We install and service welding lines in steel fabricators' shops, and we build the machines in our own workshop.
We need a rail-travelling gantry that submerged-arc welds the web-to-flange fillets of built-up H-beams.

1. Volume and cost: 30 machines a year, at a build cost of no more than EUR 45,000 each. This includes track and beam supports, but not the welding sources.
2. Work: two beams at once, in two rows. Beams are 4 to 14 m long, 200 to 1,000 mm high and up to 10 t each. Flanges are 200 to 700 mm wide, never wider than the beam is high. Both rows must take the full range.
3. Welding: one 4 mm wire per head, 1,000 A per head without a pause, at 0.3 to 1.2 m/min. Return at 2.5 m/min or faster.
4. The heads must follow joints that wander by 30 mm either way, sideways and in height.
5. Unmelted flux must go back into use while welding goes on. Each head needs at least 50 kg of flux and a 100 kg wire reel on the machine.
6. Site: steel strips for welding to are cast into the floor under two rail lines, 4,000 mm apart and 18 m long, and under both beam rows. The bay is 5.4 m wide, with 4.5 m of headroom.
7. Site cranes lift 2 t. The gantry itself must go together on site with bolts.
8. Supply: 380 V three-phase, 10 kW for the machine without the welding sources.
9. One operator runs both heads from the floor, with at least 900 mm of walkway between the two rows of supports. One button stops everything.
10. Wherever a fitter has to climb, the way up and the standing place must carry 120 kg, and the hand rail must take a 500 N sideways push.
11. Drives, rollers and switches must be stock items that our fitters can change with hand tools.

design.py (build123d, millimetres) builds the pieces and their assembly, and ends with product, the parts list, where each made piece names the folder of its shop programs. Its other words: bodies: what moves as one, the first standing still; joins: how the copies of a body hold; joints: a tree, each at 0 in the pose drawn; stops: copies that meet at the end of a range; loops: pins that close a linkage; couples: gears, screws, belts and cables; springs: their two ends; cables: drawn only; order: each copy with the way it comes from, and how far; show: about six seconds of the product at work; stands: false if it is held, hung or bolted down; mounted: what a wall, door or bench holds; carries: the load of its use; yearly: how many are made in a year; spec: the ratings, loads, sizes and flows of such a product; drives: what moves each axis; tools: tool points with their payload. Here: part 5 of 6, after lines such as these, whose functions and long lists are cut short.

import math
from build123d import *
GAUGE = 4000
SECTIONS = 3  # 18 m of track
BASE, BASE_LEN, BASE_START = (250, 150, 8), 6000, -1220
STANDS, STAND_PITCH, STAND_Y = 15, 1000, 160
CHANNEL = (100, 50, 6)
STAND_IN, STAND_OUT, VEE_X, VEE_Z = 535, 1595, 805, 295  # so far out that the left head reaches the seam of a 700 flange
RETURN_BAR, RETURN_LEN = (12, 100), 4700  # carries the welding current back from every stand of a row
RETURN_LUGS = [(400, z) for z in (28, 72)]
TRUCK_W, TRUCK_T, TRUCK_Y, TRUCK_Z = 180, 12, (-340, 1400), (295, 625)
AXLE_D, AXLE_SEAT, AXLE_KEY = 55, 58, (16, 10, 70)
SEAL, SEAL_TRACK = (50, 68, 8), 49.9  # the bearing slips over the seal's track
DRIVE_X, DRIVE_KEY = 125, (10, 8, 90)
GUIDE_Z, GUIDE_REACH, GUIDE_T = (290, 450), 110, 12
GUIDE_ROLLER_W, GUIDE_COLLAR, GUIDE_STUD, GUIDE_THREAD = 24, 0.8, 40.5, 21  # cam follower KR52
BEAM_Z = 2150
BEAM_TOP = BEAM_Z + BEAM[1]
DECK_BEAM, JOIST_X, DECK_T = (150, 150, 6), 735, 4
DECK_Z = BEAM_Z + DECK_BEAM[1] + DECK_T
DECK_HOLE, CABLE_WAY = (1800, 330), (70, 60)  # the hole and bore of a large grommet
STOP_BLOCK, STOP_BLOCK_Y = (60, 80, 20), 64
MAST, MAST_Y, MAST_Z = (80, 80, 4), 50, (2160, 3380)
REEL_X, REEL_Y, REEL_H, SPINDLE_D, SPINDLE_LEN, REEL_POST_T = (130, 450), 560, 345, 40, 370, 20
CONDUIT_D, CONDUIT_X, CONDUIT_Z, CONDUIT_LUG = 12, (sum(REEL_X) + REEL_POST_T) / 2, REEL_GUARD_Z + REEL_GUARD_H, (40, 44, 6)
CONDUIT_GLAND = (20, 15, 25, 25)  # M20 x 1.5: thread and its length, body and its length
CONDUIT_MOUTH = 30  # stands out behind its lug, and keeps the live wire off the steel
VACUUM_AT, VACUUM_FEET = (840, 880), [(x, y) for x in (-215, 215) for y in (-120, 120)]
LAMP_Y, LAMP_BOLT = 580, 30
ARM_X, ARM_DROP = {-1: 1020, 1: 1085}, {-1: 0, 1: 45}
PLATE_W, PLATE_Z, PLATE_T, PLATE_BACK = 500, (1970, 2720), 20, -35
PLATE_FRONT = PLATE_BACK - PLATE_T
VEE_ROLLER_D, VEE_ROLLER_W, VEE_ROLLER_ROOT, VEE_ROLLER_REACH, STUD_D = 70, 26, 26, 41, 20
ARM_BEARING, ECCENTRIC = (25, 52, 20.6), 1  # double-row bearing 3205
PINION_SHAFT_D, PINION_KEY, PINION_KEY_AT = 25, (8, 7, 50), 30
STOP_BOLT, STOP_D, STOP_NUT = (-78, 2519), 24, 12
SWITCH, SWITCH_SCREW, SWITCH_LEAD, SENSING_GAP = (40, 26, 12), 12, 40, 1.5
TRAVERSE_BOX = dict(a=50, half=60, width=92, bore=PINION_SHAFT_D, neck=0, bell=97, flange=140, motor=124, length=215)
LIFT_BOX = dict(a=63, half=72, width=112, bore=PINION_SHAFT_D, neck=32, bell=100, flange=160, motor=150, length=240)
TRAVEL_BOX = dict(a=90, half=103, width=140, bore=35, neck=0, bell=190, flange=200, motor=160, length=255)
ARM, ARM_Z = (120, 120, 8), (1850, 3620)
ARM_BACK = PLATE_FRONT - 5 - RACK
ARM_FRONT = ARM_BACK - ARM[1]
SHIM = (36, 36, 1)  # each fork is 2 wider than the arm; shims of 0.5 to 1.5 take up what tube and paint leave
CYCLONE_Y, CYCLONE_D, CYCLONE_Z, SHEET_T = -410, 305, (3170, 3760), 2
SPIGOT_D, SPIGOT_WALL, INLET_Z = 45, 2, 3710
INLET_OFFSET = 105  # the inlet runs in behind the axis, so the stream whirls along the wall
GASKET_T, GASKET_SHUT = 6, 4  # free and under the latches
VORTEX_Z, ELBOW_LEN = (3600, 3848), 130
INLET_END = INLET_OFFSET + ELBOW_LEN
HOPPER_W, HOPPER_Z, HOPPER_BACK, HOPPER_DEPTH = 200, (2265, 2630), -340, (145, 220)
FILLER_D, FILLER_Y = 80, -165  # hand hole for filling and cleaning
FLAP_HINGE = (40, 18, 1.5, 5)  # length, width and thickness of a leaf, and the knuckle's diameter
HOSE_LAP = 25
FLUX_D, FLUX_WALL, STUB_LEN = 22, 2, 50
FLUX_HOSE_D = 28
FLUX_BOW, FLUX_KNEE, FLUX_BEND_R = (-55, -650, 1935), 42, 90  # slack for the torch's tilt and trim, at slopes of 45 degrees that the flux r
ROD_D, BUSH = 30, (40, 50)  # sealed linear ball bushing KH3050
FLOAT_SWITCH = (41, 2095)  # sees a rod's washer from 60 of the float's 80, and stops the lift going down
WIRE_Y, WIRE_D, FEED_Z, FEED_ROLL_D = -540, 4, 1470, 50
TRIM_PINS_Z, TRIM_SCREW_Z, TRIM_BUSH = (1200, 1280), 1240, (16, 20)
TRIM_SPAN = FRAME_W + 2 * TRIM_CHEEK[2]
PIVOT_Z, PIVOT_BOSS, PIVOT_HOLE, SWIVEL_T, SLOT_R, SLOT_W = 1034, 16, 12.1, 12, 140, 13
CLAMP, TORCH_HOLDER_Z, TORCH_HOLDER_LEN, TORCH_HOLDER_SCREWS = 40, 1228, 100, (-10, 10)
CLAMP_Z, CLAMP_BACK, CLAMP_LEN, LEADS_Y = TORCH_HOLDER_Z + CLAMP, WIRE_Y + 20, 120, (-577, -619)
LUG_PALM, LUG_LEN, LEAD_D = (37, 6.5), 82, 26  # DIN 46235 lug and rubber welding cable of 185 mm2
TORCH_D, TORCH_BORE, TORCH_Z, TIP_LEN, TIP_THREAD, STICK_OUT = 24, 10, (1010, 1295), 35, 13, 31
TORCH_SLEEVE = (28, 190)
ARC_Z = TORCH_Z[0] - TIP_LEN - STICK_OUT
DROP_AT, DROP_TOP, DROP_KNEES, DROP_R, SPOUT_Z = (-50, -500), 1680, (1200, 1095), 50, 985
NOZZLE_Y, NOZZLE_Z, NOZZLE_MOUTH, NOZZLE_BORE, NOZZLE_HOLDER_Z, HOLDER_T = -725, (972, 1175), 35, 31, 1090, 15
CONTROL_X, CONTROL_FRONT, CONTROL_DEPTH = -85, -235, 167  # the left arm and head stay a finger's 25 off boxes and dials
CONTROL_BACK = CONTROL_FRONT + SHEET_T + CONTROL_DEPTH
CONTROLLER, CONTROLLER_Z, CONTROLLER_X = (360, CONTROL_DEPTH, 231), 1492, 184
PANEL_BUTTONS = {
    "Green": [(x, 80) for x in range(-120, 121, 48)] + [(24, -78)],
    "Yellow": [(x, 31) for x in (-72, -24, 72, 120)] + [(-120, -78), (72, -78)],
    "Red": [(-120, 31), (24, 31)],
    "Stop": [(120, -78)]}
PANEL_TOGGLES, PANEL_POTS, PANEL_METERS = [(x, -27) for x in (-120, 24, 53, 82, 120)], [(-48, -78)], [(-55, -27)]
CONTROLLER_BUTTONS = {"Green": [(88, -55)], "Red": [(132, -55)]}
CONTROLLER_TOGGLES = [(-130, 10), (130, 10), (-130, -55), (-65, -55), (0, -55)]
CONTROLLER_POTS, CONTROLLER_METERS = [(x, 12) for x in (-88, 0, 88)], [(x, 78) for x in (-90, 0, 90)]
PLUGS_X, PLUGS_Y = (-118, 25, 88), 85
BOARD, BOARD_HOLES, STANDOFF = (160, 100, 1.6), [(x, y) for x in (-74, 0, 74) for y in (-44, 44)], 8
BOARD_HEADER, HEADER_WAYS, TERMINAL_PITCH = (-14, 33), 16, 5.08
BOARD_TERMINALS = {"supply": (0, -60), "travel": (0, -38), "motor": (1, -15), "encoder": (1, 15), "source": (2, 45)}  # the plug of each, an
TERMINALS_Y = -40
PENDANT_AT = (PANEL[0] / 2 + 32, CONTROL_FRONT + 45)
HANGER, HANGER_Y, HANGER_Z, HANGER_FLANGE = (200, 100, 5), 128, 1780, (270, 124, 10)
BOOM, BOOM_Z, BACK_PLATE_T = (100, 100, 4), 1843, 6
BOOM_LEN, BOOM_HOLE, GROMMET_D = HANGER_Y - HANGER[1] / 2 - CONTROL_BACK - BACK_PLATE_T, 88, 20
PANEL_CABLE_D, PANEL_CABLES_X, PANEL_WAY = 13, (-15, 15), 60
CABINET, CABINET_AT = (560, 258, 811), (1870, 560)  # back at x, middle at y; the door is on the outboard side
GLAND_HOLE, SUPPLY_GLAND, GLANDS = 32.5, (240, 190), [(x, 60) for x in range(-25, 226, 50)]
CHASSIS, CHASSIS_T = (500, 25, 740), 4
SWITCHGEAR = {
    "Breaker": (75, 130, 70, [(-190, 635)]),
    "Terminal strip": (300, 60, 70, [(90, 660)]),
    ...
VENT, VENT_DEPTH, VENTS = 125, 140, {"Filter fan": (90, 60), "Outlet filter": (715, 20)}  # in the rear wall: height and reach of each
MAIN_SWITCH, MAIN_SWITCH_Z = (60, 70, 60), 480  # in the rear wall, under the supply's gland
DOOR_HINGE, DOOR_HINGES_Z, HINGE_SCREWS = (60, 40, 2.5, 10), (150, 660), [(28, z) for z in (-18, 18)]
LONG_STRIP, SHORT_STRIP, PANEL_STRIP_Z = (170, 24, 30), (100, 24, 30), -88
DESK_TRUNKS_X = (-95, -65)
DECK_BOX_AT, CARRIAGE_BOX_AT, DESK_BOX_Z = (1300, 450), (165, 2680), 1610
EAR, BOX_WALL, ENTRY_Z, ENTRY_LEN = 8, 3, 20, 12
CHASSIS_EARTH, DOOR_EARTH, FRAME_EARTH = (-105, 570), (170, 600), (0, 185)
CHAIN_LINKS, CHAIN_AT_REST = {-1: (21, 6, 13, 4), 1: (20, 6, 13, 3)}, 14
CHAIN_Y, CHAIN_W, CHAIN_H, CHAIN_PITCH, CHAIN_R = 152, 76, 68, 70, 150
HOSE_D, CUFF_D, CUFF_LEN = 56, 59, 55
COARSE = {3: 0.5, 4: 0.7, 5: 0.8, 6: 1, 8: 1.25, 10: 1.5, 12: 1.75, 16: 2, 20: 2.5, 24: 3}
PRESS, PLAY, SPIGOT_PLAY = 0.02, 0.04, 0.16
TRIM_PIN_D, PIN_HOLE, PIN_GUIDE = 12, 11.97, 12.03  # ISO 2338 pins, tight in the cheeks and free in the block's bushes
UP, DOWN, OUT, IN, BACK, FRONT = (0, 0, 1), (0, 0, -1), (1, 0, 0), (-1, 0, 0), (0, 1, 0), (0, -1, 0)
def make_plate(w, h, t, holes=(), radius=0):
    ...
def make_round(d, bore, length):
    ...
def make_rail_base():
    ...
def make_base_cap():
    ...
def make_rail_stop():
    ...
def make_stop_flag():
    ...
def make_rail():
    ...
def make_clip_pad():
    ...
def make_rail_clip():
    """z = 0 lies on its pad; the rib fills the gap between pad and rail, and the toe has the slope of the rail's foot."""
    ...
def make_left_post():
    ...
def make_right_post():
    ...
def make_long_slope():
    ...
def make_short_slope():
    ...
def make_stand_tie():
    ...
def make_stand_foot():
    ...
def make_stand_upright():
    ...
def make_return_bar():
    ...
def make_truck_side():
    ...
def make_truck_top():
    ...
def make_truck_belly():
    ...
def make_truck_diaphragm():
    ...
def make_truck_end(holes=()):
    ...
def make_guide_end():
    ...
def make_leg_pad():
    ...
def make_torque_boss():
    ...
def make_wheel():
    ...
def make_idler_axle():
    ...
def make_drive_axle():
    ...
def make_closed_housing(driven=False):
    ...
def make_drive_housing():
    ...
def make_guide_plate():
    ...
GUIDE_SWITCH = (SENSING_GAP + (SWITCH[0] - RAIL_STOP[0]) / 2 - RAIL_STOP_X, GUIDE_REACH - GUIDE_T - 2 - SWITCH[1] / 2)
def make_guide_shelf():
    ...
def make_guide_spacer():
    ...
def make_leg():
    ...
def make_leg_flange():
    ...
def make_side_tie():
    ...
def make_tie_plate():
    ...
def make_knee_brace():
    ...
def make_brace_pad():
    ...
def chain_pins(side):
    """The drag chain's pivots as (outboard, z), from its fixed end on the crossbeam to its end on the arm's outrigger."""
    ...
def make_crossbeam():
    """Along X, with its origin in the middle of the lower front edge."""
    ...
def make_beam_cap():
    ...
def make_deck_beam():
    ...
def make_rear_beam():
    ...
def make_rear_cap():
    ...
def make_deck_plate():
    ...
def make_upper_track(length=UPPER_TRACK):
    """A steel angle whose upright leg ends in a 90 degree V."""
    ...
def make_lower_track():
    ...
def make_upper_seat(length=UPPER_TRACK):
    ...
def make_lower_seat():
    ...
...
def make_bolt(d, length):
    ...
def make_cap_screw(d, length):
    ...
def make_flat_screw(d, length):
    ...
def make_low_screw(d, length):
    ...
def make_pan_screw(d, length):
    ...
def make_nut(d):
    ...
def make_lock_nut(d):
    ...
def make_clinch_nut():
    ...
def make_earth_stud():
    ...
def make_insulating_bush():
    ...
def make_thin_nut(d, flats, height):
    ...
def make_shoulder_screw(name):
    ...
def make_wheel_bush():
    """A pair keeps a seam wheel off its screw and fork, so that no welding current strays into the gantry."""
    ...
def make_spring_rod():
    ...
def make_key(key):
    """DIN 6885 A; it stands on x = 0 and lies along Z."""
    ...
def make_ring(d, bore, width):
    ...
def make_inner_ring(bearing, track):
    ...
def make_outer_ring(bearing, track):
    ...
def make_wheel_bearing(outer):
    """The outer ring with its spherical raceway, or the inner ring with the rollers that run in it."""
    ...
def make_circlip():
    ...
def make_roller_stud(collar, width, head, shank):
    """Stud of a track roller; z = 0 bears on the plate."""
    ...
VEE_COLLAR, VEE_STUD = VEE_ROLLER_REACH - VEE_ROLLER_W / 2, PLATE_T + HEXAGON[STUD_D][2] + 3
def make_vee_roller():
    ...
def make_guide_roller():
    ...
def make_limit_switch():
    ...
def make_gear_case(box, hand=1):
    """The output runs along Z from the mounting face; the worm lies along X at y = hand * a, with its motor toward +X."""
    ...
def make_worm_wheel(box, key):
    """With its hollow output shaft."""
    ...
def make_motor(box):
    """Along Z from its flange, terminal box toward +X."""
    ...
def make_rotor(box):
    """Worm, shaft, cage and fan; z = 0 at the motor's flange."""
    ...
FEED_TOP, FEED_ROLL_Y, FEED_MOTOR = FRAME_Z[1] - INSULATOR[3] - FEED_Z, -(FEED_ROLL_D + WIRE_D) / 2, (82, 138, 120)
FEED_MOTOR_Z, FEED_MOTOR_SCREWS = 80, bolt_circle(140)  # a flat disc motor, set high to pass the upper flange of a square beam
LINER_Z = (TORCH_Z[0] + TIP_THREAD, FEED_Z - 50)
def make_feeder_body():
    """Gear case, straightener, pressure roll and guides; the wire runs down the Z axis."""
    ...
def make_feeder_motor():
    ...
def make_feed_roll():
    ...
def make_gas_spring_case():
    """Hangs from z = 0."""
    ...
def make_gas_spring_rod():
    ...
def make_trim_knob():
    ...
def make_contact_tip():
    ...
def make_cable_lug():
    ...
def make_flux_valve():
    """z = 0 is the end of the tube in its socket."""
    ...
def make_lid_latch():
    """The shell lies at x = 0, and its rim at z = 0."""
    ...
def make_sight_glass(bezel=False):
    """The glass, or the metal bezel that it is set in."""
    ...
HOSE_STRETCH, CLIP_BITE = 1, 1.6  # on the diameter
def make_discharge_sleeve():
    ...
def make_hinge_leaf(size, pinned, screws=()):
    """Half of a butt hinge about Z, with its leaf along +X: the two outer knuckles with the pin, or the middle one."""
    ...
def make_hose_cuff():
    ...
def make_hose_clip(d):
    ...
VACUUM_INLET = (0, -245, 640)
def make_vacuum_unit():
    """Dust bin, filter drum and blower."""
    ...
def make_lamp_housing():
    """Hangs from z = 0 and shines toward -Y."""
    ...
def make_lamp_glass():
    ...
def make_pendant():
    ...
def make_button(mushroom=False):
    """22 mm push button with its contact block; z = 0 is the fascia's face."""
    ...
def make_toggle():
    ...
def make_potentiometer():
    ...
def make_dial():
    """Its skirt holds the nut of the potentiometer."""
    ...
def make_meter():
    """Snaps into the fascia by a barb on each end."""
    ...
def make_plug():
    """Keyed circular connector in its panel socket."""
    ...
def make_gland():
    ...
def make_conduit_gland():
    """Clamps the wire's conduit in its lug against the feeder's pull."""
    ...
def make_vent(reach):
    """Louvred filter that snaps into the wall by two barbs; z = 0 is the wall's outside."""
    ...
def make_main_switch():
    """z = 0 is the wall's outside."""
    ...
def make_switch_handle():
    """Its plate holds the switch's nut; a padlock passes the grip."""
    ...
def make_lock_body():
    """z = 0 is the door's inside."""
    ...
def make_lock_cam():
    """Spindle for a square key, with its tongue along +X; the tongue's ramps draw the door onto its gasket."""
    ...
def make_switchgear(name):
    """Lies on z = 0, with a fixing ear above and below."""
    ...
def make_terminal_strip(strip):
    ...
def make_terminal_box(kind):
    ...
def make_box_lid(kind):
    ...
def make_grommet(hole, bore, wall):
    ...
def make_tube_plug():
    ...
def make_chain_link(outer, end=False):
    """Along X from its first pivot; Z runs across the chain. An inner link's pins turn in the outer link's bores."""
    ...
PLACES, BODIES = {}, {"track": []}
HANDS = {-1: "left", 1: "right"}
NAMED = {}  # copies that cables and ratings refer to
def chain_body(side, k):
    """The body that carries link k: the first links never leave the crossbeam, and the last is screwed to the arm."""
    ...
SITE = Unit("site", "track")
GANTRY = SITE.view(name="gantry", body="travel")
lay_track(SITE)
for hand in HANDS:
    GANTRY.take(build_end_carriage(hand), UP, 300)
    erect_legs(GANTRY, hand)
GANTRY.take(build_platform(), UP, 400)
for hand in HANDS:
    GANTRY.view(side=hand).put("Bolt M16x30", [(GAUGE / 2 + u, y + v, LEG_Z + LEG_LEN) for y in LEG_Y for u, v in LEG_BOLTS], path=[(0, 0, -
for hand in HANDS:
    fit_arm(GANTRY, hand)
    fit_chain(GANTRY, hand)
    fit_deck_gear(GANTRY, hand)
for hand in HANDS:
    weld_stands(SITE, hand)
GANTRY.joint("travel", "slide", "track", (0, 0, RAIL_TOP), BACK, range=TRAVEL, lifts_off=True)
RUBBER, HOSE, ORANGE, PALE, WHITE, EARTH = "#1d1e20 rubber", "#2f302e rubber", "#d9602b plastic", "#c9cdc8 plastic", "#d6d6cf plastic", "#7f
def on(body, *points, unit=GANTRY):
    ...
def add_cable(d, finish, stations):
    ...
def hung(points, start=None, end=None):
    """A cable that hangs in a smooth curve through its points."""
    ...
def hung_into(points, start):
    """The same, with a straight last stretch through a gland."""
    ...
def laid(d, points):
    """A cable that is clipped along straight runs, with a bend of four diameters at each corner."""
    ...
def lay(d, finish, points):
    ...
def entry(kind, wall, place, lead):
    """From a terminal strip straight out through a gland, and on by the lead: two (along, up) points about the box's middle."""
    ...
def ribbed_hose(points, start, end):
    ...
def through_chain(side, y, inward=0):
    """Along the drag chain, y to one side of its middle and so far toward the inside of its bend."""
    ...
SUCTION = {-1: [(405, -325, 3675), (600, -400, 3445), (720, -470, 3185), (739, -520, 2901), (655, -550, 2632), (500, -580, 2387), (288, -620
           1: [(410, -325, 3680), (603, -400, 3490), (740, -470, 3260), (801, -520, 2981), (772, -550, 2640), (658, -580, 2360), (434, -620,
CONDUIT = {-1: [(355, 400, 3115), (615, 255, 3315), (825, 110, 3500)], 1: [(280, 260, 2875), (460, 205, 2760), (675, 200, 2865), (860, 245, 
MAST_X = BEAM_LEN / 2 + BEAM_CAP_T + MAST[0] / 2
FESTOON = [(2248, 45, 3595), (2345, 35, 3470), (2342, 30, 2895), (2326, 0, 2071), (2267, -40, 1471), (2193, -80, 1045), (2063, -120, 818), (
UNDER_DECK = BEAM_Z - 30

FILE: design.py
def route_side(side):
    hand, deck = HANDS[side], GANTRY.view(side=side)
    cart, arm = GANTRY.view((ARM_X[side], 0, 0), side), GANTRY.view((ARM_X[side], 0, -ARM_DROP[side]), side)
    gantry, carriage = (lambda *p: on("travel", *p, unit=deck)), (lambda *p: on(hand + " traverse", *p, unit=cart))
    column, head, torch = (lambda *p, body=body: on(f"{hand} {body}", *p, unit=arm) for body in ("lift", "side float", "torch tilt"))

    # Flux: pickup to cyclone, cyclone to blower, hopper to drop tube
    ribbed_hose(column((INLET_END + 5, CYCLONE_Y + INLET_OFFSET, INLET_Z), *SUCTION[side][:7]) + head(*SUCTION[side][7:], (0, NOZZLE_Y, NOZZLE_Z[1])), deck.way(OUT), DOWN)
    inlet = Vector(*VACUUM_AT, DECK_Z) + Vector(VACUUM_INLET)
    add_cable(50, PALE, hung(column((0, CYCLONE_Y + ELBOW_LEN, VORTEX_Z[1]), (0, 50, 3835), (0, 380, 3710), (0, 500, 3430)) + gantry(inlet + Vector(50, -20, 230), inlet), BACK, DOWN))
    stub, tail, down = Vector(0, CYCLONE_Y, HOPPER_Z[0] - STUB_LEN), Vector(*DROP_AT, DROP_TOP + 65), Vector(DOWN)
    knee = down * FLUX_KNEE
    bow = laid(FLUX_BEND_R / 4, column(stub - knee, stub + knee) + torch(FLUX_BOW, tail - knee, tail + knee))[1:-1]
    add_cable(FLUX_HOSE_D, PALE, [(*column(stub)[0], down), *bow, (*torch(tail)[0], down)])
    # The wire's conduit, and the wire from the feeder to the arc
    intake, eye = gantry(*[(CONDUIT_X, REEL_Y + y, CONDUIT_Z) for y in (CONDUIT_LUG[2] / 2 + CONDUIT_MOUTH, -CONDUIT_LUG[2] / 2 - CONDUIT_GLAND[3])])
    conduit = hung([eye] + gantry(*CONDUIT[side]) + column((-112, -90, 3500), (-108, -235, 3330), (-108, -270, 2800), (-115, -295, 2330), (-100, -400, 2130))
                   + torch((-40, -515, 1940), (0, WIRE_Y, 1740), (0, WIRE_Y, FEED_Z + FEED_TOP)), FRONT, DOWN)
    add_cable(CONDUIT_D, RUBBER, [(*intake, Vector(FRONT)), *conduit])
    lay(WIRE_D, "copper", torch((0, WIRE_Y, FEED_Z + FEED_TOP), (0, WIRE_Y, ARC_Z)))

    # From the deck box through the drag chain to the carriage and the feeder
    (bx, by), (jx, jz), floor, mouth = DECK_BOX_AT, CARRIAGE_BOX_AT, DECK_Z + ENTRY_Z, chain_pins(side)[0][0]
    level, top, face = BEAM_TOP + CHAIN_H / 2, ARM_Z[1] + CHAIN_H / 2, PLATE_BACK + ENTRY_Z
    deck_box = lambda wall, place, lead: gantry(*[(bx + x, by + y, floor) for x, y in entry("Deck", wall, place, lead)])
    carriage_box = lambda place, lead: carriage(*[(jx + x, face, jz + z) for x, z in entry("Carriage", BACK, place, lead)])
    into_chain = lambda y, row, up=0: gantry((mouth + 150, row, floor), (mouth - 120, row - 20, level + up), (mouth - 120, CHAIN_Y + y, level + up), (mouth - 30, CHAIN_Y + y, level + up))
    add_cable(14, RUBBER, laid(14, deck_box(IN, 0, 60) + into_chain(21, by - 40)) + through_chain(side, 21)
              + hung_into(column((-70, CHAIN_Y + 21, top), (-135, 190, top - 90), (-60, 260, 3330)) + carriage((130, 170, 3000)) + carriage_box(22, 30)[::-1], deck.way(IN)))

    def down_arm(d, y, x, inward, behind):
        z, bore = top - inward, ARM_BACK - ARM[1] / 2 + behind
        return laid(d, column((10, CHAIN_Y + y, z), (-160, CHAIN_Y + y, z), (-125, -20, z + 75), (x, bore, z + 85), (x, bore, ARM_Z[0] - 60)))

    add_cable(10, RUBBER, laid(10, deck_box(FRONT, -60, 45) + into_chain(22, by - 135, 17)) + through_chain(side, 22, 17) + down_arm(10, 22, 18, 17, 0)
              + hung(head((40, -180, 1560), (80, -330, 1440)) + torch((110, -490, 1430), (110, WIRE_Y, FEED_Z + FEED_MOTOR_Z - FEED_MOTOR[2] / 2)), end=UP))
    (sx, sz), lane = FLOAT_SWITCH, ARM_FRONT - SWITCH[2] / 2
    add_cable(4, RUBBER, laid(4, deck_box(FRONT, -90, 25) + into_chain(22, by - 115, -15)) + through_chain(side, 22, -15)
              + laid(4, column((10, CHAIN_Y + 22, top + 15), (-90, CHAIN_Y + 22, top + 15), (-90, 60, top + 15), (sx + 10, -60, top - 20), (sx + 10, lane, top - 20), (sx, lane, top - 120), (sx, lane, sz + SWITCH[0] / 2))))
    lugs = [torch((-(CLAMP + LEAD_D) / 2, y, CLAMP_Z + LUG_LEN)) for y in LEADS_Y]
    # The two return leads of this row end on the floor, where the leads of its source take over
    for k, (y, z) in enumerate(RETURN_LUGS):
        x, start = STAND_OUT + RETURN_BAR[0] + LEAD_D / 2 + 0.5, STAND_Y - CHANNEL[1] + y + LUG_LEN
        lay(LEAD_D, RUBBER, on("track", (x, start, z), (x, start + 150, z), (x + 40 + 60 * k, start + 500, LEAD_D / 2), (x + 40 + 60 * k, BASE_START + SECTIONS * BASE_LEN, LEAD_D / 2), unit=deck))
    if side < 0:
        # The left head's two welding leads come down the mast's outer side and round the crossbeam's end, under the right chain's sweep.
        # They cross the deck and take the left chain, one above the other and away from the other cables
        for s, y, lug in zip((-1, 1), LEADS_Y, lugs):
            step, beside, low = s * (LEAD_D / 2 + 0.5), MAST_X + MAST[0] / 2 + LEAD_D / 2, floor + 8
            across = on("travel", *[(x, y, z + step) for x, y, z in (
                (beside, MAST_Y + step, MAST_Z[1] - 15), (beside, MAST_Y + step, low), (beside, 270, low), (1880, 225, low), (450, 225, low), (250, 225, level + 15), (90, 225, level + 15))])
            add_cable(LEAD_D, RUBBER, laid(LEAD_D, across + gantry((mouth - 190, CHAIN_Y - 15, level + step), (mouth - 30, CHAIN_Y - 15, level + step)))
                      + through_chain(side, -15, step) + down_arm(LEAD_D, -15, -6, step, step)
                      + hung(head((-10, -160 + step, 1600), (-70, -250, 1470 - step), (-190, -390, 1420 - step)) + torch((-205, y + 70, 1430 - step), (-120, y, 1450)) + lug, end=DOWN))
    else:
        # The right head's two welding leads and two voltage-sensing leads hang from the mast in one loop.
        for d, finish, (dx, dy), rise, tail in (
                (LEAD_D, RUBBER, (-11, -11), [(1377, -360, 990), (1297, -430, 1250)], torch((225, -560, 1560), (90, -640, 1705), (-90, -640, 1690), (-225, -630, 1590), (-250, -625, 1490), (-180, -620, 1440), (-100, -619, 1425)) + lugs[1]),
                (LEAD_D, RUBBER, (15, 9), [(1360, -330, 960), (1300, -400, 1230)], torch((250, -520, 1560), (110, -600, 1730), (-100, -590, 1715), (-245, -570, 1560), (-350, -570, 1280), (-355, -560, 1125), (-275, -550, 1048),
                                                                                     (-195, -550, 1125), (-200, -565, 1345), (-117, -577, 1435)) + lugs[0]),
                (14, ORANGE, (14, -16), [(1412, -380, 1065), (1330, -470, 1330)], torch((200, -640, 1590), (60, -685, 1690), (-110, -670, 1675), (-240, -660, 1560), (-285, -650, 1470), (-215, -598, 1415), (-90, -590, 1490), (12, -590, 1520))),
                (14, ORANGE, (-14, 14), [(1440, -360, 1075), (1345, -450, 1340)], torch((215, -620, 1610), (70, -665, 1715), (-120, -660, 1700), (-255, -605, 1570), (-268, -595, 1475), (-175, -570, 1480), (-80, -545, 1585), (-12, -540, 1605)))):
            points = on("travel", (MAST_X + dx, MAST_Y + dy, MAST_Z[1] - 60), (MAST_X + dx + 5, MAST_Y + dy, 3490), *[(x + dx, y + dy, z + dx) for x, y, z in FESTOON], *rise)
            add_cable(d, finish, hung(points + tail, UP, DOWN if finish == RUBBER else OUT))

    # On the carriage: both motors and the lift's limit switches
    motor, lift = NAMED["Traverse", side], NAMED["Lift", side]
    add_cable(10, WHITE, hung_into(carriage(motor + Vector(0, 0, 40), (345, -205, 2400), (290, -170, 2540), (305, -85, jz + 20), (262, -40, jz + 115)) + carriage_box(44, 5)[::-1], UP))
    lay(12, RUBBER, carriage_box(0, lift.Z - jz - 42) + carriage((0, lift.Y, lift.Z + 10), lift + Vector(40, 0, 10)))
    for k, (x, z) in enumerate(LIFT_SWITCHES):
        lane, front, over = x - 46, PLATE_FRONT - 6 - 5 * k, 25 + 7 * k
        lay(4, RUBBER, carriage((x - SWITCH[0] / 2, PLATE_FRONT - 6, z), (lane, front, z), (lane, front, PLATE_Z[1] - 10), (lane, PLATE_BACK - 8, PLATE_Z[1] + ENTRY_LEN + over),
                                (jx - 80, PLATE_BACK - 8, PLATE_Z[1] + ENTRY_LEN + over)) + carriage_box(22 * k - 44, over)[::-1])

    # On the deck: blower and the traverse's limit switches; under it: lamp and travel motor
    lay(14, RUBBER, deck_box(BACK, -60, 60) + gantry((bx - 60, VACUUM_AT[1], floor + 20), (VACUUM_AT[0] + 195, VACUUM_AT[1], floor + 40)))
    for k, (x, place) in enumerate(zip(STOP_SWITCH_X[side], (0, 60))):
        y, z, low, cross = STOP_BLOCK_Y + STOP_BLOCK[2] + SWITCH[2] / 2, BEAM_TOP + STOP_SWITCH[1], BEAM_TOP + 2, mouth - 45 - 8 * k
        lay(4, RUBBER, gantry((x - SWITCH[1] / 2, y, z), (x - 45, y, z), (x - 110, y + 10 + 6 * k, low), (cross, y + 10 + 6 * k, low), (cross, 260 + 8 * k, low), (cross + 60, 260 + 8 * k, DECK_Z + 2),
                              (bx + place - 90, 260 + 8 * k, DECK_Z + 2), (bx + place, 280, floor + 22)) + deck_box(FRONT, place, 20)[::-1])
    hx, hy = DECK_HOLE
    down_hole = lambda dx, dy, z: gantry((hx + dx - 120, hy + dy + 100, DECK_Z + z), (hx + dx, hy + dy, DECK_Z + z), (hx + dx, hy + dy, UNDER_DECK - 25))
    lay(8, RUBBER, deck_box(BACK, 0, 90) + down_hole(-22, 10, 45) + gantry((JOIST_X + 100, LAMP_Y + 60, UNDER_DECK - 25), (JOIST_X, LAMP_Y + 60, BEAM_Z - 163), (JOIST_X, LAMP_Y - 14, BEAM_Z - 163)))
    motor = NAMED["Travel", side] + Vector(GAUGE / 2, 0, 0)
    lay(12, RUBBER, deck_box(BACK, 60, 60) + down_hole(0, 22, 70)
        + gantry((1850, 1140, UNDER_DECK - 50), (1990, 1215, 1950), (1990, 1182, 1800), (1990, 1182, 800), (2080, 1270, 690), (motor.X, 1320, motor.Z + 20), motor + Vector(0, -40, 10)))
    return gantry((hx + 8, hy - 10, DECK_Z + 95), (hx - 150, hy, DECK_Z + 95)) + deck_box(OUT, 0, 60)[::-1]


def desk_box(wall, place, lead):
    return on("travel", *[(CONTROL_X + x, CONTROL_BACK + BACK_PLATE_T + ENTRY_Z, DESK_BOX_Z + z) for x, z in entry("Desk", wall, place, lead)])


def route_cabinet(trunks):
    """The supply's gland is over the main switch. Six more: welding-source control, both deck boxes, the control desk twice, and the travel switches."""
    gantry = lambda *points: on("travel", *points)
    inside = lambda *points: gantry(*[(CABINET_AT[0] + depth, CABINET_AT[1] + u, TRUCK_Z[1] + SHEET_T + z) for u, depth, z in points])
    roof, low, face, wall = CABINET[2] + SHEET_T, (CABINET[2] - CHASSIS[2]) / 2, SHEET_T + CHASSIS[1], CABINET[0] / 2
    w, h, d, [(su, sz)] = SWITCHGEAR["Terminal strip"]
    bar, top = su - w / 2, low + sz
    rise = lambda k, z, dx=0: inside(*[(GLANDS[k][0], GLANDS[k][1] + dx, height) for height in (top + h / 2, roof + z)])
    up_mast = lambda dy: gantry((2190, 235 + dy, 1800 + 3 * dy), (2205, MAST_Y + dy + 50, 1990), (MAST_X + 14, MAST_Y + dy, 2090), (MAST_X + 14, MAST_Y + dy, MAST_Z[1] - 60))
    lay(22, RUBBER, inside((*SUPPLY_GLAND, MAIN_SWITCH_Z + MAIN_SWITCH[1] / 2), (*SUPPLY_GLAND, roof + 130)) + up_mast(-14))
    lay(16, ORANGE, rise(0, 100) + inside((GLANDS[0][0] - 60, 220, roof + 110)) + up_mast(14))
    behind_leg = lambda k, y: gantry((1930, y, 1850 + 25 * k), (1900, y, UNDER_DECK - 110 + 25 * k))
    lay(20, RUBBER, rise(1, 190) + behind_leg(0, 320) + gantry((DECK_HOLE[0] + 8, DECK_HOLE[1] - 10, UNDER_DECK - 20)) + trunks[1])
    lay(20, RUBBER, rise(2, 200) + behind_leg(1, 295) + gantry((1750, 290, UNDER_DECK - 10), (-1500, 290, UNDER_DECK - 10), (-DECK_HOLE[0] - 8, DECK_HOLE[1] - 10, UNDER_DECK - 60)) + trunks[-1])
    for k, (x, y) in enumerate(zip(DESK_TRUNKS_X, (267, 245))):
        lay(18, RUBBER, rise(3 + k, 210 + 10 * k) + behind_leg(2 + k, y + 5) + gantry((1750, y, UNDER_DECK), (CONTROL_X + x, y, UNDER_DECK), (CONTROL_X + x, 215, DESK_BOX_Z + 140)) + desk_box(BACK, x, 83)[::-1])
    for dx, y, way in zip((-4, 4), TRUCK_Y, (-1, 1)):
        switch, shelf, behind = y + way * (GUIDE_T + GUIDE_SWITCH[1]), GUIDE_Z[0] + GUIDE_T + SWITCH[2] / 2, wall + 16 + dx
        lay(4, RUBBER, rise(5, 55, dx) + inside((behind, 52 + dx, roof + 55), (behind, 52 + dx, 3), (behind, 228, 3))
            + gantry((2098, CABINET_AT[1] + behind + way * 40, TRUCK_Z[1] - 20), (2094, y, TRUCK_Z[1] - 20),
                     (2094, y + way * 18, shelf), (2094, switch, shelf), (GAUGE / 2 + GUIDE_SWITCH[0] + SWITCH[0] / 2, switch, shelf)))
    # From the main switch to the breaker, and a loom from the terminal strip to each piece of switchgear and to the fan
    _, tall, _, [(bu, bz)] = SWITCHGEAR["Breaker"]
    lane, under = SUPPLY_GLAND[1], low + bz - 0.4 * tall
    lay(14, RUBBER, inside((wall - SHEET_T - MAIN_SWITCH[2], lane, MAIN_SWITCH_Z - 20), (120, lane, MAIN_SWITCH_Z - 20), (100, lane, under), (bu, lane, under), (bu, face + 49, under)))
    gear = [(u, z, depth) for name, (_, _, depth, places) in SWITCHGEAR.items() if name != "Terminal strip" for u, z in places]
    for k, (u, z, depth) in enumerate(gear):
        start, clear = bar + 12 + 20 * k, face + 200 + 8 * (k % 3)
        lay(8, RUBBER, inside((start, face + d, top), (start, clear, top), (u, clear, low + z), (u, face + depth, low + z)))
    z, u = VENTS["Filter fan"][0], wall - 28
    lay(5, RUBBER, inside((bar + w, face + 30, top), (u + 18, face + 30, top), (u + 18, face + 30, top - 120), (u, VENT_DEPTH - 30, z + 160), (u, VENT_DEPTH - 30, z + VENT / 2)))
    # Earth wires from the strip's earth bar to the chassis, the door and the gantry's frame; the motors are earthed through their cables
    u, z = CHASSIS_EARTH[0], low + CHASSIS_EARTH[1]
    lay(5, EARTH, inside((bar, face + 20, top), (u, face + 20, top), (u, face + 20, z + 45), (u, face + 5, z + 5)))
    (u, z), door = DOOR_EARTH, CABINET[1] + GASKET_SHUT
    on_door = [("cabinet door", p) for _, p in inside((u + 30, door - 12, z - 60), (u, door - 5, z - 5))]
    add_cable(5, EARTH, hung(inside((bar + w - 25, face + d, top), (u + 40, 170, top - 40), (u + 45, 215, z - 55)) + on_door, OUT, UP))
    u, depth = FRAME_EARTH
    lay(5, EARTH, inside((bar, face + 38, top), (-125, face + 38, top), (-125, depth - 20, top - 130), (-125, depth, 12), (u - 30, depth, 12), (u - 5, depth, 2)))


def route_desk():
    desk = GANTRY.view((CONTROL_X, 0, 0))
    gantry = lambda *points: on("travel", *points, unit=desk)
    (_, middle), hole, strip = BOX_CENTRES[0], HANGER_Y - HANGER[1] / 2 - BOOM_HOLE, CONTROL_BACK - SHEET_T - LONG_STRIP[2]
    for x in PANEL_CABLES_X:
        lay(PANEL_CABLE_D, RUBBER, desk_box(BACK, x, 15) + gantry((x, hole, BOOM_Z - 80), (x, hole, middle + 8), (x, strip + 5, middle + 8), (x, strip + 5, middle + PANEL_STRIP_Z + LONG_STRIP[1] / 2)))
    pendant = Vector(*PENDANT_AT, CONTROLLER_Z + CONTROLLER[2] + SHEET_T + 119)
    add_cable(8, RUBBER, hung_into(gantry(pendant, pendant + Vector(0, 60, 50), (170, CONTROL_BACK + 26, 1830)) + desk_box(BACK, 70, 20)[::-1], UP))

    def wire_fascia(x, z, terminal, buttons, toggles, pots, meters):
        controls = sorted((u, v, depth) for points, depth in ((sum(buttons.values(), []), 40), (toggles, 16), (pots, 22), (meters, 24)) for u, v in points)
        for k, (u, v, depth) in enumerate(controls):
            for s, finish in ((-1, ORANGE), (1, RUBBER)):
                add_cable(2, finish, hung(gantry(terminal(k / (len(controls) - 1)) + Vector(0, 0, 2 * s), (x + u, CONTROL_FRONT + SHEET_T + depth, z + v + 3 * s)), FRONT, FRONT))

    wire_fascia(0, middle, lambda t: Vector((LONG_STRIP[0] - 10) * (t - 0.5), strip, middle + PANEL_STRIP_Z), PANEL_BUTTONS, PANEL_TOGGLES, PANEL_POTS, PANEL_METERS)
    for side, (cx, cz) in zip(HANDS, BOX_CENTRES[1:]):
        board = CONTROL_BACK - STANDOFF - BOARD[2] - 10
        header = lambda t: Vector(cx + BOARD_HEADER[0] + (HEADER_WAYS - 1) * TERMINAL_PITCH * t, board, cz + BOARD_HEADER[1])
        wire_fascia(cx, cz, header, CONTROLLER_BUTTONS, CONTROLLER_TOGGLES, CONTROLLER_POTS, CONTROLLER_METERS)
        for k, x in BOARD_TERMINALS.values():
            add_cable(6, RUBBER, hung(gantry((cx + PLUGS_X[k], CONTROL_BACK - PLUGS_Y, CONTROLLER_Z + 12), (cx + x, board, cz + TERMINALS_Y)), UP, BACK))
        for k, u in enumerate(PLUGS_X):
            x, y, lane = cx + u, CONTROL_BACK - PLUGS_Y, side * 33 + (k - 1) * 22
            add_cable(10, ORANGE, hung_into(gantry((x, y, CONTROLLER_Z - SHEET_T - 72), ((x + lane) / 2, y + 55, 1250 + 15 * k)) + desk_box(FRONT, lane, 110)[::-1], DOWN))


route_cabinet({side: route_side(side) for side in HANDS})
route_desk()


# ---------------------------------------------------------------- Assembly
def copies(name, piece):
    return [place * piece for place in PLACES[name]]


if __name__ == "__main__":
    assembly = Compound(children=[
        *copies("Rail base", make_rail_base()),  # Rail base
        *copies("Base cap", make_base_cap()),  # Base cap
        *copies("Rail stop", make_rail_stop()),  # Rail stop
        *copies("Stop flag", make_stop_flag()),  # Stop flag
        *copies("Rail", make_rail()),  # Rail
        *copies("Rail clip", make_rail_clip()),  # Rail clip
        *copies("Clip pad", make_clip_pad()),  # Clip pad
        *copies("Left post", make_left_post()),  # Left post
        *copies("Right post", make_right_post()),  # Right post
        *copies("Stand foot", make_stand_foot()),  # Stand foot
        *copies("Stand tie", make_stand_tie()),  # Stand tie
        *copies("Stand upright", make_stand_upright()),  # Stand upright
        *copies("Long slope", make_long_slope()),  # Long slope
        *copies("Short slope", make_short_slope()),  # Short slope
        *copies("Return bar", make_return_bar()),  # Return bar
        *copies("Truck side", make_truck_side()),  # Truck side
        *copies("Truck diaphragm", make_truck_diaphragm()),  # Truck diaphragm
        *copies("Truck belly", make_truck_belly()),  # Truck belly
        *copies("Truck top", make_truck_top()),  # Truck top
        *copies("Truck end", make_truck_end()),  # Truck end
        *copies("Guide end", make_guide_end()),  # Guide end
        *copies("Leg pad", make_leg_pad()),  # Leg pad
        *copies("Torque boss", make_torque_boss()),  # Torque boss
        *copies("Wheel", make_wheel()),  # Wheel
        *copies("Idler axle", make_idler_axle()),  # Idler axle
        *copies("Drive axle", make_drive_axle()),  # Drive axle
        *copies("Closed housing", make_closed_housing()),  # Closed housing
        *copies("Drive housing", make_drive_housing()),  # Drive housing
        *copies("End washer", make_end_washer()),  # End washer
        *copies("Shaft washer", make_shaft_washer()),  # Shaft washer
        *copies("Guide plate", make_guide_plate()),  # Guide plate
        *copies("Guide shelf", make_guide_shelf()),  # Guide shelf
        *copies("Guide spacer", make_guide_spacer()),  # Guide spacer
        *copies("Leg", make_leg()),  # Leg
        *copies("Leg flange", make_leg_flange()),  # Leg flange
        *copies("Side tie", make_side_tie()),  # Side tie
        *copies("Tie plate", make_tie_plate()),  # Tie plate
        *copies("Knee brace", make_knee_brace()),  # Knee brace
        *copies("Brace pad", make_brace_pad()),  # Brace pad
        *copies("Crossbeam", make_crossbeam()),  # Crossbeam
        *copies("Beam cap", make_beam_cap()),  # Beam cap
        *copies("Deck beam", make_deck_beam()),  # Deck beam
        *copies("Rear beam", make_rear_beam()),  # Rear beam
        *copies("Rear cap", make_rear_cap()),  # Rear cap
        *copies("Deck plate", make_deck_plate()),  # Deck plate
        *copies("Stop block", make_stop_block()),  # Stop block
        *copies("Mast", make_mast()),  # Mast
        *copies("Upper seat", make_upper_seat()),  # Upper seat
        *copies("Lower seat", make_lower_seat()),  # Lower seat
        *copies("Upper track", make_upper_track()),  # Upper track
        *copies("Lower track", make_lower_track()),  # Lower track
        *copies("Traverse rack", make_traverse_rack()),  # Traverse rack
        *copies("Lift rack", make_lift_rack()),  # Lift rack
        *copies("Name plate", make_name_plate()),  # Name plate
        *copies("Post foot", make_post_foot()),  # Post foot
        *copies("Railing post", make_railing_post()),  # Railing post
        *copies("Rear rail", make_rear_rail()),  # Rear rail
        *copies("Short rail", make_short_rail()),  # Short rail
        *copies("Long rail", make_long_rail()),  # Long rail
        *copies("Short knee rail", make_short_knee_rail()),  # Short knee rail
        *copies("Long knee rail", make_long_knee_rail()),  # Long knee rail
        *copies("Ladder stringer", make_ladder_stringer()),  # Ladder stringer
        *copies("Ladder rung", make_ladder_rung()),  # Ladder rung
        *copies("Lower stay", make_lower_stay()),  # Lower stay
        *copies("Upper stay", make_upper_stay()),  # Upper stay
        *copies("Ladder plate", make_ladder_plate()),  # Ladder plate
        *copies("Ladder pad", make_ladder_pad()),  # Ladder pad
        *copies("Reel post", make_reel_post()),  # Reel post
        *copies("Reel spindle", make_reel_spindle()),  # Reel spindle
        *copies("Reel guard", make_reel_guard()),  # Reel guard
        *copies("Conduit lug", make_conduit_lug()),  # Conduit lug
        *copies("Carriage plate", make_carriage_plate()),  # Carriage plate
        *copies("Pinion guard", make_pinion_guard()),  # Pinion guard
        *copies("Motor plate", make_motor_plate()),  # Motor plate
        *copies("Traverse pinion", make_traverse_pinion()),  # Traverse pinion
        *copies("Lift pinion", make_lift_pinion()),  # Lift pinion
        *copies("Arm roller", make_arm_roller()),  # Arm roller
        *copies("Roller spacer", make_roller_spacer()),  # Roller spacer
        *copies("Eccentric pin", make_eccentric_pin()),  # Eccentric pin
        *copies("Left arm tube", make_left_arm_tube()),  # Left arm tube
        *copies("Right arm tube", make_right_arm_tube()),  # Right arm tube
        *copies("Arm cap", make_arm_cap()),  # Arm cap
        *copies("Guide strip", make_guide_strip()),  # Guide strip
        *copies("Lift stop", make_lift_stop()),  # Lift stop
        *copies("Outrigger", make_outrigger()),  # Outrigger
        *copies("Left cyclone shell", make_left_cyclone_shell()),  # Left cyclone shell
        *copies("Right cyclone shell", make_right_cyclone_shell()),  # Right cyclone shell
        *copies("Cyclone cone", make_cyclone_cone()),  # Cyclone cone
        *copies("Cyclone lid", make_cyclone_lid()),  # Cyclone lid
        *copies("Flux screen", make_flux_screen()),  # Flux screen
        *copies("Screen rim", make_screen_rim()),  # Screen rim
        *copies("Screen bail", make_screen_bail()),  # Screen bail
        *copies("Lid gasket", make_lid_gasket()),  # Lid gasket
        *copies("Latch pad", make_latch_pad()),  # Latch pad
        *copies("Spigot pipe", make_spigot_pipe()),  # Spigot pipe
        *copies("Vortex pipe", make_vortex_pipe()),  # Vortex pipe
        *copies("Cone outlet", make_cone_outlet()),  # Cone outlet
        *copies("Cyclone cheek", make_cyclone_cheek()),  # Cyclone cheek
        *copies("Hopper strap", make_hopper_strap()),  # Hopper strap
        *copies("Hopper stub", make_hopper_stub()),  # Hopper stub
        *copies("Hopper back", make_hopper_back()),  # Hopper back
        *copies("Hopper wrap", make_hopper_wrap()),  # Hopper wrap
        *copies("Hopper side", make_hopper_side()),  # Hopper side
        *copies("Hopper top", make_hopper_top()),  # Hopper top
        *copies("Gate pipe", make_gate_pipe()),  # Gate pipe
        *copies("Gate flap", make_gate_flap()),  # Gate flap
        *copies("Window frame", make_window_frame()),  # Window frame
        *copies("Window pane", make_window_pane()),  # Window pane
        *copies("Float mount", make_float_mount()),  # Float mount
        *copies("Float cheek", make_float_cheek()),  # Float cheek
        *copies("Spring lug", make_spring_lug()),  # Spring lug
        *copies("Guide sleeve", make_guide_sleeve()),  # Guide sleeve
        *copies("Guide rod", make_guide_rod()),  # Guide rod
        *copies("Rod washer", make_rod_washer()),  # Rod washer
        *copies("Slide plate", make_slide_plate()),  # Slide plate
        *copies("Yoke", make_yoke()),  # Yoke
        *copies("End angle", make_end_angle()),  # End angle
        *copies("Centring spring", make_centring_spring()),  # Centring spring
        *copies("Trolley plate", make_trolley_plate()),  # Trolley plate
        *copies("Spring tongue", make_spring_tongue()),  # Spring tongue
        *copies("Frame post", make_frame_post()),  # Frame post
        *copies("Frame cap", make_frame_cap()),  # Frame cap
        *copies("Frame plate", make_frame_plate()),  # Frame plate
        *copies("Head shelf", make_head_shelf()),  # Head shelf
        *copies("Frame tie", make_frame_tie()),  # Frame tie
        *copies("Tie packer", make_tie_packer()),  # Tie packer
        *copies("Wheel fork", make_wheel_fork()),  # Wheel fork

        *copies("Wheel block", make_wheel_block()),  # Wheel block
        *copies("Trim cheek", make_trim_cheek()),  # Trim cheek
        *copies("Drop tube", make_drop_tube()),  # Drop tube
        *copies("Nozzle holder", make_nozzle_holder()),  # Nozzle holder
        *copies("Seam wheel", make_seam_wheel()),  # Seam wheel
        *copies("Feeder insulator", make_feeder_insulator()),  # Feeder insulator
        *copies("Trim block", make_trim_block()),  # Trim block
        *copies("Swivel plate", make_swivel_plate()),  # Swivel plate
        *copies("Carrier", make_carrier()),  # Carrier
        *copies("Torch holder", make_torch_holder()),  # Torch holder
        *copies("Torch clamp", make_torch_clamp()),  # Torch clamp
        *copies("Torch tube", make_torch_tube()),  # Torch tube
        *copies("Pickup nozzle", make_pickup_nozzle()),  # Pickup nozzle
        *copies("Hanger", make_hanger()),  # Hanger
        *copies("Hanger flange", make_hanger_flange()),  # Hanger flange
        *copies("Boom", make_boom()),  # Boom
        *copies("Back plate", make_back_plate()),  # Back plate
        *copies("Panel wrap", make_panel_wrap()),  # Panel wrap
        *copies("Panel end", make_panel_end()),  # Panel end
        *copies("Panel fascia", make_panel_fascia()),  # Panel fascia
        *copies("Controller wrap", make_controller_wrap()),  # Controller wrap
        *copies("Controller top", make_controller_top()),  # Controller top
        *copies("Controller floor", make_controller_floor()),  # Controller floor
        *copies("Controller fascia", make_controller_fascia()),  # Controller fascia
        *copies("Cabinet wrap", make_cabinet_wrap()),  # Cabinet wrap
        *copies("Cabinet top", make_cabinet_top()),  # Cabinet top
        *copies("Cabinet floor", make_cabinet_floor()),  # Cabinet floor
        *copies("Cabinet sill", make_cabinet_sill()),  # Cabinet sill
        *copies("Cabinet door", make_cabinet_door()),  # Cabinet door
        *copies("Door gasket", make_door_gasket()),  # Door gasket
        *copies("Chassis", make_chassis()),  # Chassis
        *copies("Feed board", make_feed_board()),  # Feed board
        *copies("Left travel gear case", make_gear_case(TRAVEL_BOX, -1)),  # Left travel gear case
        *copies("Right travel gear case", make_gear_case(TRAVEL_BOX, 1)),  # Right travel gear case
        *copies("Travel worm wheel", make_worm_wheel(TRAVEL_BOX, DRIVE_KEY)),  # Travel worm wheel
        *copies("Travel motor", make_motor(TRAVEL_BOX)),  # Travel motor
        *copies("Travel rotor", make_rotor(TRAVEL_BOX)),  # Travel rotor
        *copies("Left traverse gear case", make_gear_case(TRAVERSE_BOX, 1)),  # Left traverse gear case
        *copies("Right traverse gear case", make_gear_case(TRAVERSE_BOX, -1)),  # Right traverse gear case
        *copies("Traverse worm wheel", make_worm_wheel(TRAVERSE_BOX, PINION_KEY)),  # Traverse worm wheel
        *copies("Traverse motor", make_motor(TRAVERSE_BOX)),  # Traverse motor
        *copies("Traverse rotor", make_rotor(TRAVERSE_BOX)),  # Traverse rotor
        *copies("Left lift gear case", make_gear_case(LIFT_BOX, -1)),  # Left lift gear case
        *copies("Right lift gear case", make_gear_case(LIFT_BOX, 1)),  # Right lift gear case
        *copies("Lift worm wheel", make_worm_wheel(LIFT_BOX, PINION_KEY)),  # Lift worm wheel
        *copies("Lift motor", make_motor(LIFT_BOX)),  # Lift motor
        *copies("Lift rotor", make_rotor(LIFT_BOX)),  # Lift rotor
        *copies("Feeder body", make_feeder_body()),  # Feeder body
        *copies("Feeder motor", make_feeder_motor()),  # Feeder motor
        *copies("Feed roll", make_feed_roll()),  # Feed roll
        *copies("Wheel bearing inner", make_wheel_bearing(outer=False)),  # Wheel bearing inner
        *copies("Wheel bearing outer", make_wheel_bearing(outer=True)),  # Wheel bearing outer
        *copies("Roller bearing inner", make_inner_ring(ARM_BEARING, 36)),  # Roller bearing inner
        *copies("Roller bearing outer", make_outer_ring(ARM_BEARING, 36)),  # Roller bearing outer
        *copies("Lip seal", make_ring(SEAL[1] + 0.2, SEAL_TRACK, SEAL[2])),  # Lip seal
        *copies("Circlip", make_circlip()),  # Circlip
        *copies("Axle key", make_key(AXLE_KEY)),  # Axle key
        *copies("Drive key", make_key(DRIVE_KEY)),  # Drive key
        *copies("Pinion key", make_key(PINION_KEY)),  # Pinion key
        *copies("Vee roller stud", make_roller_stud(VEE_COLLAR, VEE_ROLLER_W, 2, VEE_STUD)),  # Vee roller stud
        *copies("Vee roller", make_vee_roller()),  # Vee roller
        *copies("Guide roller stud", make_roller_stud(GUIDE_COLLAR, GUIDE_ROLLER_W, GUIDE_COLLAR, GUIDE_STUD)),  # Guide roller stud
        *copies("Guide roller", make_guide_roller()),  # Guide roller
        *copies("Rod bush", make_ring(BUSH[0] + 0.05, ROD_D + PLAY, BUSH[1])),  # Rod bush
        *copies("Wheel bush", make_wheel_bush()),  # Wheel bush
        *copies("Trim bush", make_ring(TRIM_BUSH[0] + 0.05, PIN_GUIDE, TRIM_BUSH[1])),  # Trim bush
        *copies("Gas spring case", make_gas_spring_case()),  # Gas spring case
        *copies("Gas spring rod", make_gas_spring_rod()),  # Gas spring rod
        *copies("Trim knob", make_trim_knob()),  # Trim knob
        *copies("Trim pin", make_round(TRIM_PIN_D, 0, TRIM_SPAN)),  # Trim pin
        *copies("Spring rod", make_spring_rod()),  # Spring rod
        *copies("Fork screw", make_shoulder_screw("Fork screw")),  # Fork screw
        *copies("Stub screw", make_shoulder_screw("Stub screw")),  # Stub screw
        *copies("Cheek shim", make_plate(*SHIM, [(0, 0, 9)])),  # Cheek shim
        *copies("Pivot screw", make_shoulder_screw("Pivot screw")),  # Pivot screw
        *copies("Contact tip", make_contact_tip()),  # Contact tip
        *copies("Wire liner", make_round(TORCH_BORE - 0.2, WIRE_D + 1.5, LINER_Z[1] - LINER_Z[0])),  # Wire liner
        *copies("Torch sleeve", make_round(TORCH_SLEEVE[0], TORCH_D - 0.4, TORCH_SLEEVE[1])),  # Torch sleeve
        *copies("Cable lug", make_cable_lug()),  # Cable lug
        *copies("Flux valve", make_flux_valve()),  # Flux valve
        *copies("Lid latch", make_lid_latch()),  # Lid latch
        *copies("Sight glass", make_sight_glass()),  # Sight glass
        *copies("Sight bezel", make_sight_glass(bezel=True)),  # Sight bezel
        *copies("Discharge sleeve", make_discharge_sleeve()),  # Discharge sleeve
        *copies("Flap hinge pin leaf", make_hinge_leaf(FLAP_HINGE, True)),  # Flap hinge pin leaf
        *copies("Flap hinge leaf", make_hinge_leaf(FLAP_HINGE, False)),  # Flap hinge leaf
        *copies("Hose cuff", make_hose_cuff()),  # Hose cuff
        *copies("Hose clip", make_hose_clip(CUFF_D - CLIP_BITE)),  # Hose clip
        *copies("Small hose cuff", make_round(FLUX_HOSE_D, FLUX_D - HOSE_STRETCH / 2, HOSE_LAP)),  # Small hose cuff
        *copies("Small hose clip", make_hose_clip(FLUX_HOSE_D - CLIP_BITE / 2)),  # Small hose clip
        *copies("Vacuum unit", make_vacuum_unit()),  # Vacuum unit
        *copies("Lamp housing", make_lamp_housing()),  # Lamp housing
        *copies("Lamp glass", make_lamp_glass()),  # Lamp glass
        *copies("Pendant", make_pendant()),  # Pendant
        *copies("Limit switch", make_limit_switch()),  # Limit switch
        *copies("Chain end", make_chain_link(True, end=True)),  # Chain end
        *copies("Chain inner link", make_chain_link(False)),  # Chain inner link
        *copies("Chain outer link", make_chain_link(True)),  # Chain outer link
        *copies("Long terminals", make_terminal_strip(LONG_STRIP)),  # Long terminals
        *copies("Short terminals", make_terminal_strip(SHORT_STRIP)),  # Short terminals
        *copies("Large grommet", make_grommet(*CABLE_WAY, DECK_T)),  # Large grommet
        *copies("Grommet", make_grommet(GROMMET_D, PANEL_CABLE_D + 0.4, BOOM[2])),  # Grommet
        *copies("Filler plug", make_grommet(FILLER_D, 0, SHEET_T)),  # Filler plug
        *copies("Tube plug", make_tube_plug()),  # Tube plug
        *copies("Deck box", make_terminal_box("Deck")),  # Deck box
        *copies("Deck box lid", make_box_lid("Deck")),  # Deck box lid
        *copies("Carriage box", make_terminal_box("Carriage")),  # Carriage box
        *copies("Carriage box lid", make_box_lid("Carriage")),  # Carriage box lid
        *copies("Desk box", make_terminal_box("Desk")),  # Desk box
        *copies("Desk box lid", make_box_lid("Desk")),  # Desk box lid
        *copies("Green button", make_button()),  # Green button
        *copies("Yellow button", make_button()),  # Yellow button
        *copies("Red button", make_button()),  # Red button
        *copies("Stop button", make_button(True)),  # Stop button
        *copies("Plug", make_plug()),  # Plug
        *copies("Ring nut", make_thin_nut(22, 25, 5)),  # Ring nut
        *copies("Toggle switch", make_toggle()),  # Toggle switch
        *copies("Switch nut", make_thin_nut(6, 9, 2)),  # Switch nut
        *copies("Potentiometer", make_potentiometer()),  # Potentiometer
        *copies("Dial", make_dial()),  # Dial
        *copies("Meter", make_meter()),  # Meter
        *copies("Gland", make_gland()),  # Gland
        *copies("Gland nut", make_thin_nut(32, 38, 6)),  # Gland nut
        *copies("Conduit gland", make_conduit_gland()),  # Conduit gland
        *copies("Conduit gland nut", make_thin_nut(CONDUIT_GLAND[0], 26, 6)),  # Conduit gland nut
        *copies("Standoff", make_round(4.2, 3, STANDOFF)),  # Standoff
        *copies("Door hinge pin leaf", make_hinge_leaf(DOOR_HINGE, True, HINGE_SCREWS)),  # Door hinge pin leaf
        *copies("Door hinge leaf", make_hinge_leaf(DOOR_HINGE, False, HINGE_SCREWS)),  # Door hinge leaf
        *copies("Lock body", make_lock_body()),  # Lock body
        *copies("Lock cam", make_lock_cam()),  # Lock cam
        *copies("Filter fan", make_vent(VENTS["Filter fan"][1])),  # Filter fan
        *copies("Outlet filter", make_vent(VENTS["Outlet filter"][1])),  # Outlet filter
        *copies("Main switch", make_main_switch()),  # Main switch
        *copies("Switch handle", make_switch_handle()),  # Switch handle
        *copies("Breaker", make_switchgear("Breaker")),  # Breaker
        *copies("Main contactor", make_switchgear("Main contactor")),  # Main contactor
        *copies("Fuse block", make_switchgear("Fuse block")),  # Fuse block
        *copies("Transformer", make_switchgear("Transformer")),  # Transformer
        *copies("Feed supply", make_switchgear("Feed supply")),  # Feed supply
        *copies("Reversing starter", make_switchgear("Reversing starter")),  # Reversing starter
        *copies("Inverter", make_switchgear("Inverter")),  # Inverter
        *copies("Blower starter", make_switchgear("Blower starter")),  # Blower starter
        *copies("Terminal strip", make_switchgear("Terminal strip")),  # Terminal strip
        *copies("Bolt M10x20", make_bolt(10, 20)),  # Bolt M10x20
        *copies("Bolt M10x25", make_bolt(10, 25)),  # Bolt M10x25
        *copies("Bolt M10x50", make_bolt(10, 50)),  # Bolt M10x50
        *copies("Bolt M12x20", make_bolt(12, 20)),  # Bolt M12x20
        *copies("Bolt M12x30", make_bolt(12, 30)),  # Bolt M12x30
        *copies("Bolt M16x30", make_bolt(16, 30)),  # Bolt M16x30
        *copies("Bolt M8x16", make_bolt(8, 16)),  # Bolt M8x16
        *copies("Bolt M8x20", make_bolt(8, 20)),  # Bolt M8x20
        *copies("Cap screw M10x25", make_cap_screw(10, 25)),  # Cap screw M10x25
        *copies("Cap screw M10x35", make_cap_screw(10, 35)),  # Cap screw M10x35
        *copies("Cap screw M16x60", make_cap_screw(16, 60)),  # Cap screw M16x60
        *copies("Cap screw M6x10", make_cap_screw(6, 10)),  # Cap screw M6x10
        *copies("Cap screw M6x16", make_cap_screw(6, 16)),  # Cap screw M6x16
        *copies("Cap screw M8x16", make_cap_screw(8, 16)),  # Cap screw M8x16
        *copies("Cap screw M8x20", make_cap_screw(8, 20)),  # Cap screw M8x20
        *copies("Cap screw M8x25", make_cap_screw(8, 25)),  # Cap screw M8x25
        *copies("Cap screw M8x40", make_cap_screw(8, 40)),  # Cap screw M8x40
        *copies("Flat screw M8x20", make_flat_screw(8, 20)),  # Flat screw M8x20
        *copies("Flat screw M8x30", make_flat_screw(8, 30)),  # Flat screw M8x30
        *copies("Flat screw M8x40", make_flat_screw(8, 40)),  # Flat screw M8x40
        *copies("Flat screw M8x50", make_flat_screw(8, 50)),  # Flat screw M8x50
        *copies("Low screw M8x16", make_low_screw(8, 16)),  # Low screw M8x16
        *copies("Lock nut M10", make_lock_nut(10)),  # Lock nut M10
        *copies("Lock nut M12", make_lock_nut(12)),  # Lock nut M12
        *copies("Lock nut M20", make_lock_nut(20)),  # Lock nut M20
        *copies("Lock nut M8", make_lock_nut(8)),  # Lock nut M8
        *copies("Lock washer M10", make_round(*LOCK_WASHER[10])),  # Lock washer M10
        *copies("Lock washer M8", make_round(*LOCK_WASHER[8])),  # Lock washer M8
        *copies("Nut M6", make_nut(6)),  # Nut M6
        *copies("Pan screw M3x6", make_pan_screw(3, 6)),  # Pan screw M3x6
        *copies("Pan screw M4x10", make_pan_screw(4, 10)),  # Pan screw M4x10
        *copies("Pan screw M4x6", make_pan_screw(4, 6)),  # Pan screw M4x6
        *copies("Pan screw M4x8", make_pan_screw(4, 8)),  # Pan screw M4x8
        *copies("Earth screw", make_cap_screw(6, 10)),  # Earth screw
        *copies("Earth stud", make_earth_stud()),  # Earth stud
        *copies("Stop bolt", make_bolt(STOP_D, 160)),  # Stop bolt
        *copies("Stop nut", make_thin_nut(STOP_D, HEXAGON[STOP_D][0], STOP_NUT)),  # Stop nut
        *copies("Stud nut", make_nut(STUD_D)),  # Stud nut
        *copies("Clinch nut", make_clinch_nut()),  # Clinch nut
        *copies("Washer M8", make_round(*WASHER)),  # Washer M8
        *copies("Washer M12", make_round(*WASHER_M12)),  # Washer M12
        *copies("Insulating bush", make_insulating_bush()),  # Insulating bush
    ])


STEEL, SHEET, C45, STAINLESS, PHENOLIC = "mild steel S235", "steel DC01", "steel C45", "stainless steel 304", "phenolic laminate"
S355, ALLOY = "structural steel S355", "alloy steel 42CrMo4"
BLUE, YELLOW, BLACK, DARK, GREY, MOTOR_BLUE = "#2b679b paint", "#e2a612 paint", "#26282c paint", "#383a39 paint", "#adb0a7 paint", "#4b7388 paint"
BRIGHT, BLACKENED, ZINC, BROWN = "steel", "blackened steel", "zinc steel", "#6b3f26 plastic"
TRAVEL_UNIT = "worm gearbox NMRV090 with pre-stage, 290:1, and motor 380 V 0.75 kW"
TRAVERSE_UNIT = "worm gearbox NMRV050 with pre-stage, 150:1, and motor 380 V 0.18 kW"
LIFT_UNIT = "worm gearbox NMRL063 with pre-stage, 300:1, torque limiter set to 225 N m, and brake motor 380 V 0.55 kW"
CHAIN, CHAIN_BLACK = f"drag chain 60 x 54 inside, pitch {CHAIN_PITCH}, bend radius {CHAIN_R}", "#1f2022 plastic"
FEEDER = "wire feeder with straightener, disc gear motor 32 V 200 W with speed encoder, 142:1"


def made(name, material, finish, **more):
    return {"folder": name.lower().replace(" ", "_"), "material": material, "finish": finish, **more}


def bought(name, finish=None, **more):
    return {"bought": name, **({"finish": finish} if finish else {}), **more}


def thread(male, d, start, end, pitch=None):
    return {"male": male, "d": d, "pitch": pitch or COARSE[d], "from": list(start), "to": list(end)}


def cycle(*steps):
    pose = {chain_body(side, k): 0 for side in HANDS for k in range(CHAIN_AT_REST, CHAIN_LINKS[side][0] + 1)}
    for seconds, joints in steps:
        for name, value in joints.items():
            pose.update({f"{hand} {name}": v for hand, v in zip(HANDS.values(), value)} if isinstance(value, tuple) else {name: value})
        yield {"move": dict(pose), "seconds": seconds, **({"steady": True} if "wire feed" in joints else {})}


# A beam lies in the V with its lower flange on the short slope; this one has flanges 450 x 16 and a web of 10
WORK_FLANGE, WORK_FLANGE_T, WORK_WEB_T = 450, 16, 10
SEAM_X = round(VEE_X - ((WORK_FLANGE + WORK_WEB_T) / 2 - WORK_FLANGE_T) / math.sqrt(2))
SEAM_DEPTH = round(VEE_Z + ((WORK_FLANGE + WORK_WEB_T) / 2 + WORK_FLANGE_T) / math.sqrt(2) - ARC_Z)
OVER_SEAM = tuple(SEAM_X - ARM_X[side] for side in HANDS)
SHOW_TILT = 4
TRIM_BACK = round((PIVOT_Z - ARC_Z) * math.sin(math.radians(SHOW_TILT)) * 360 / COARSE[12])  # the turn of the knob that keeps the wire in the root
lowered = lambda depth: tuple(depth + ARM_DROP[side] for side in HANDS)
chains_rolled = lambda angle: {chain_body(side, CHAIN_LINKS[side][0] - k): angle * share for side in HANDS for k, share in enumerate((0.5, 1, 1, 0.5))}
product = {
    "name": "Gantry submerged-arc welder for H-beams",
    "yearly": 30,
    "pieces": {
        "Rail base": made("Rail base", STEEL, DARK),
        "Base cap": made("Base cap", STEEL, DARK),
        "Rail stop": made("Rail stop", STEEL, DARK),
        "Stop flag": made("Stop flag", STEEL, DARK),
        "Rail": bought("steel rail 38 kg/m GB 2585, 5950 long", "#4a3c30 paint", material="steel", grams=230000),
        "Rail clip": bought("forged rail clip for 38 kg/m rail", DARK, material="steel", grams=410),
        "Clip pad": made("Clip pad", STEEL, DARK),
        "Left post": made("Left post", STEEL, YELLOW),
        "Right post": made("Right post", STEEL, YELLOW),
        "Stand foot": made("Stand foot", STEEL, YELLOW),
        "Stand tie": made("Stand tie", STEEL, YELLOW),
        "Stand upright": made("Stand upright", STEEL, YELLOW),
        "Long slope": made("Long slope", STEEL, YELLOW),
        "Short slope": made("Short slope", STEEL, YELLOW),
        "Return bar": made("Return bar", STEEL, DARK),
        "Truck side": made("Truck side", STEEL, BLUE),
        "Truck diaphragm": made("Truck diaphragm", STEEL, BLUE),
        "Truck belly": made("Truck belly", STEEL, BLUE),
        "Truck top": made("Truck top", STEEL, BLUE),
        "Truck end": made("Truck end", STEEL, BLUE),
        "Guide end": made("Guide end", STEEL, BLUE),
        "Leg pad": made("Leg pad", STEEL, BLUE),
        "Torque boss": made("Torque boss", STEEL, BLUE),
        "Wheel": made("Wheel", C45, BRIGHT),
        "Idler axle": made("Idler axle", C45, BRIGHT),
        "Drive axle": made("Drive axle", C45, BRIGHT),
        "Closed housing": made("Closed housing", C45, BLUE),
        "Drive housing": made("Drive housing", C45, BLUE),
        "End washer": made("End washer", STEEL, ZINC),
        "Shaft washer": made("Shaft washer", STEEL, ZINC),
        "Guide plate": made("Guide plate", STEEL, BLACK),
        "Guide shelf": made("Guide shelf", STEEL, BLACK),
        "Guide spacer": made("Guide spacer", STEEL, ZINC),
        "Leg": made("Leg", STEEL, BLUE),
        "Leg flange": made("Leg flange", STEEL, BLUE),
        "Side tie": made("Side tie", STEEL, BLUE),
        "Tie plate": made("Tie plate", STEEL, BLUE),
        "Knee brace": made("Knee brace", STEEL, BLUE),
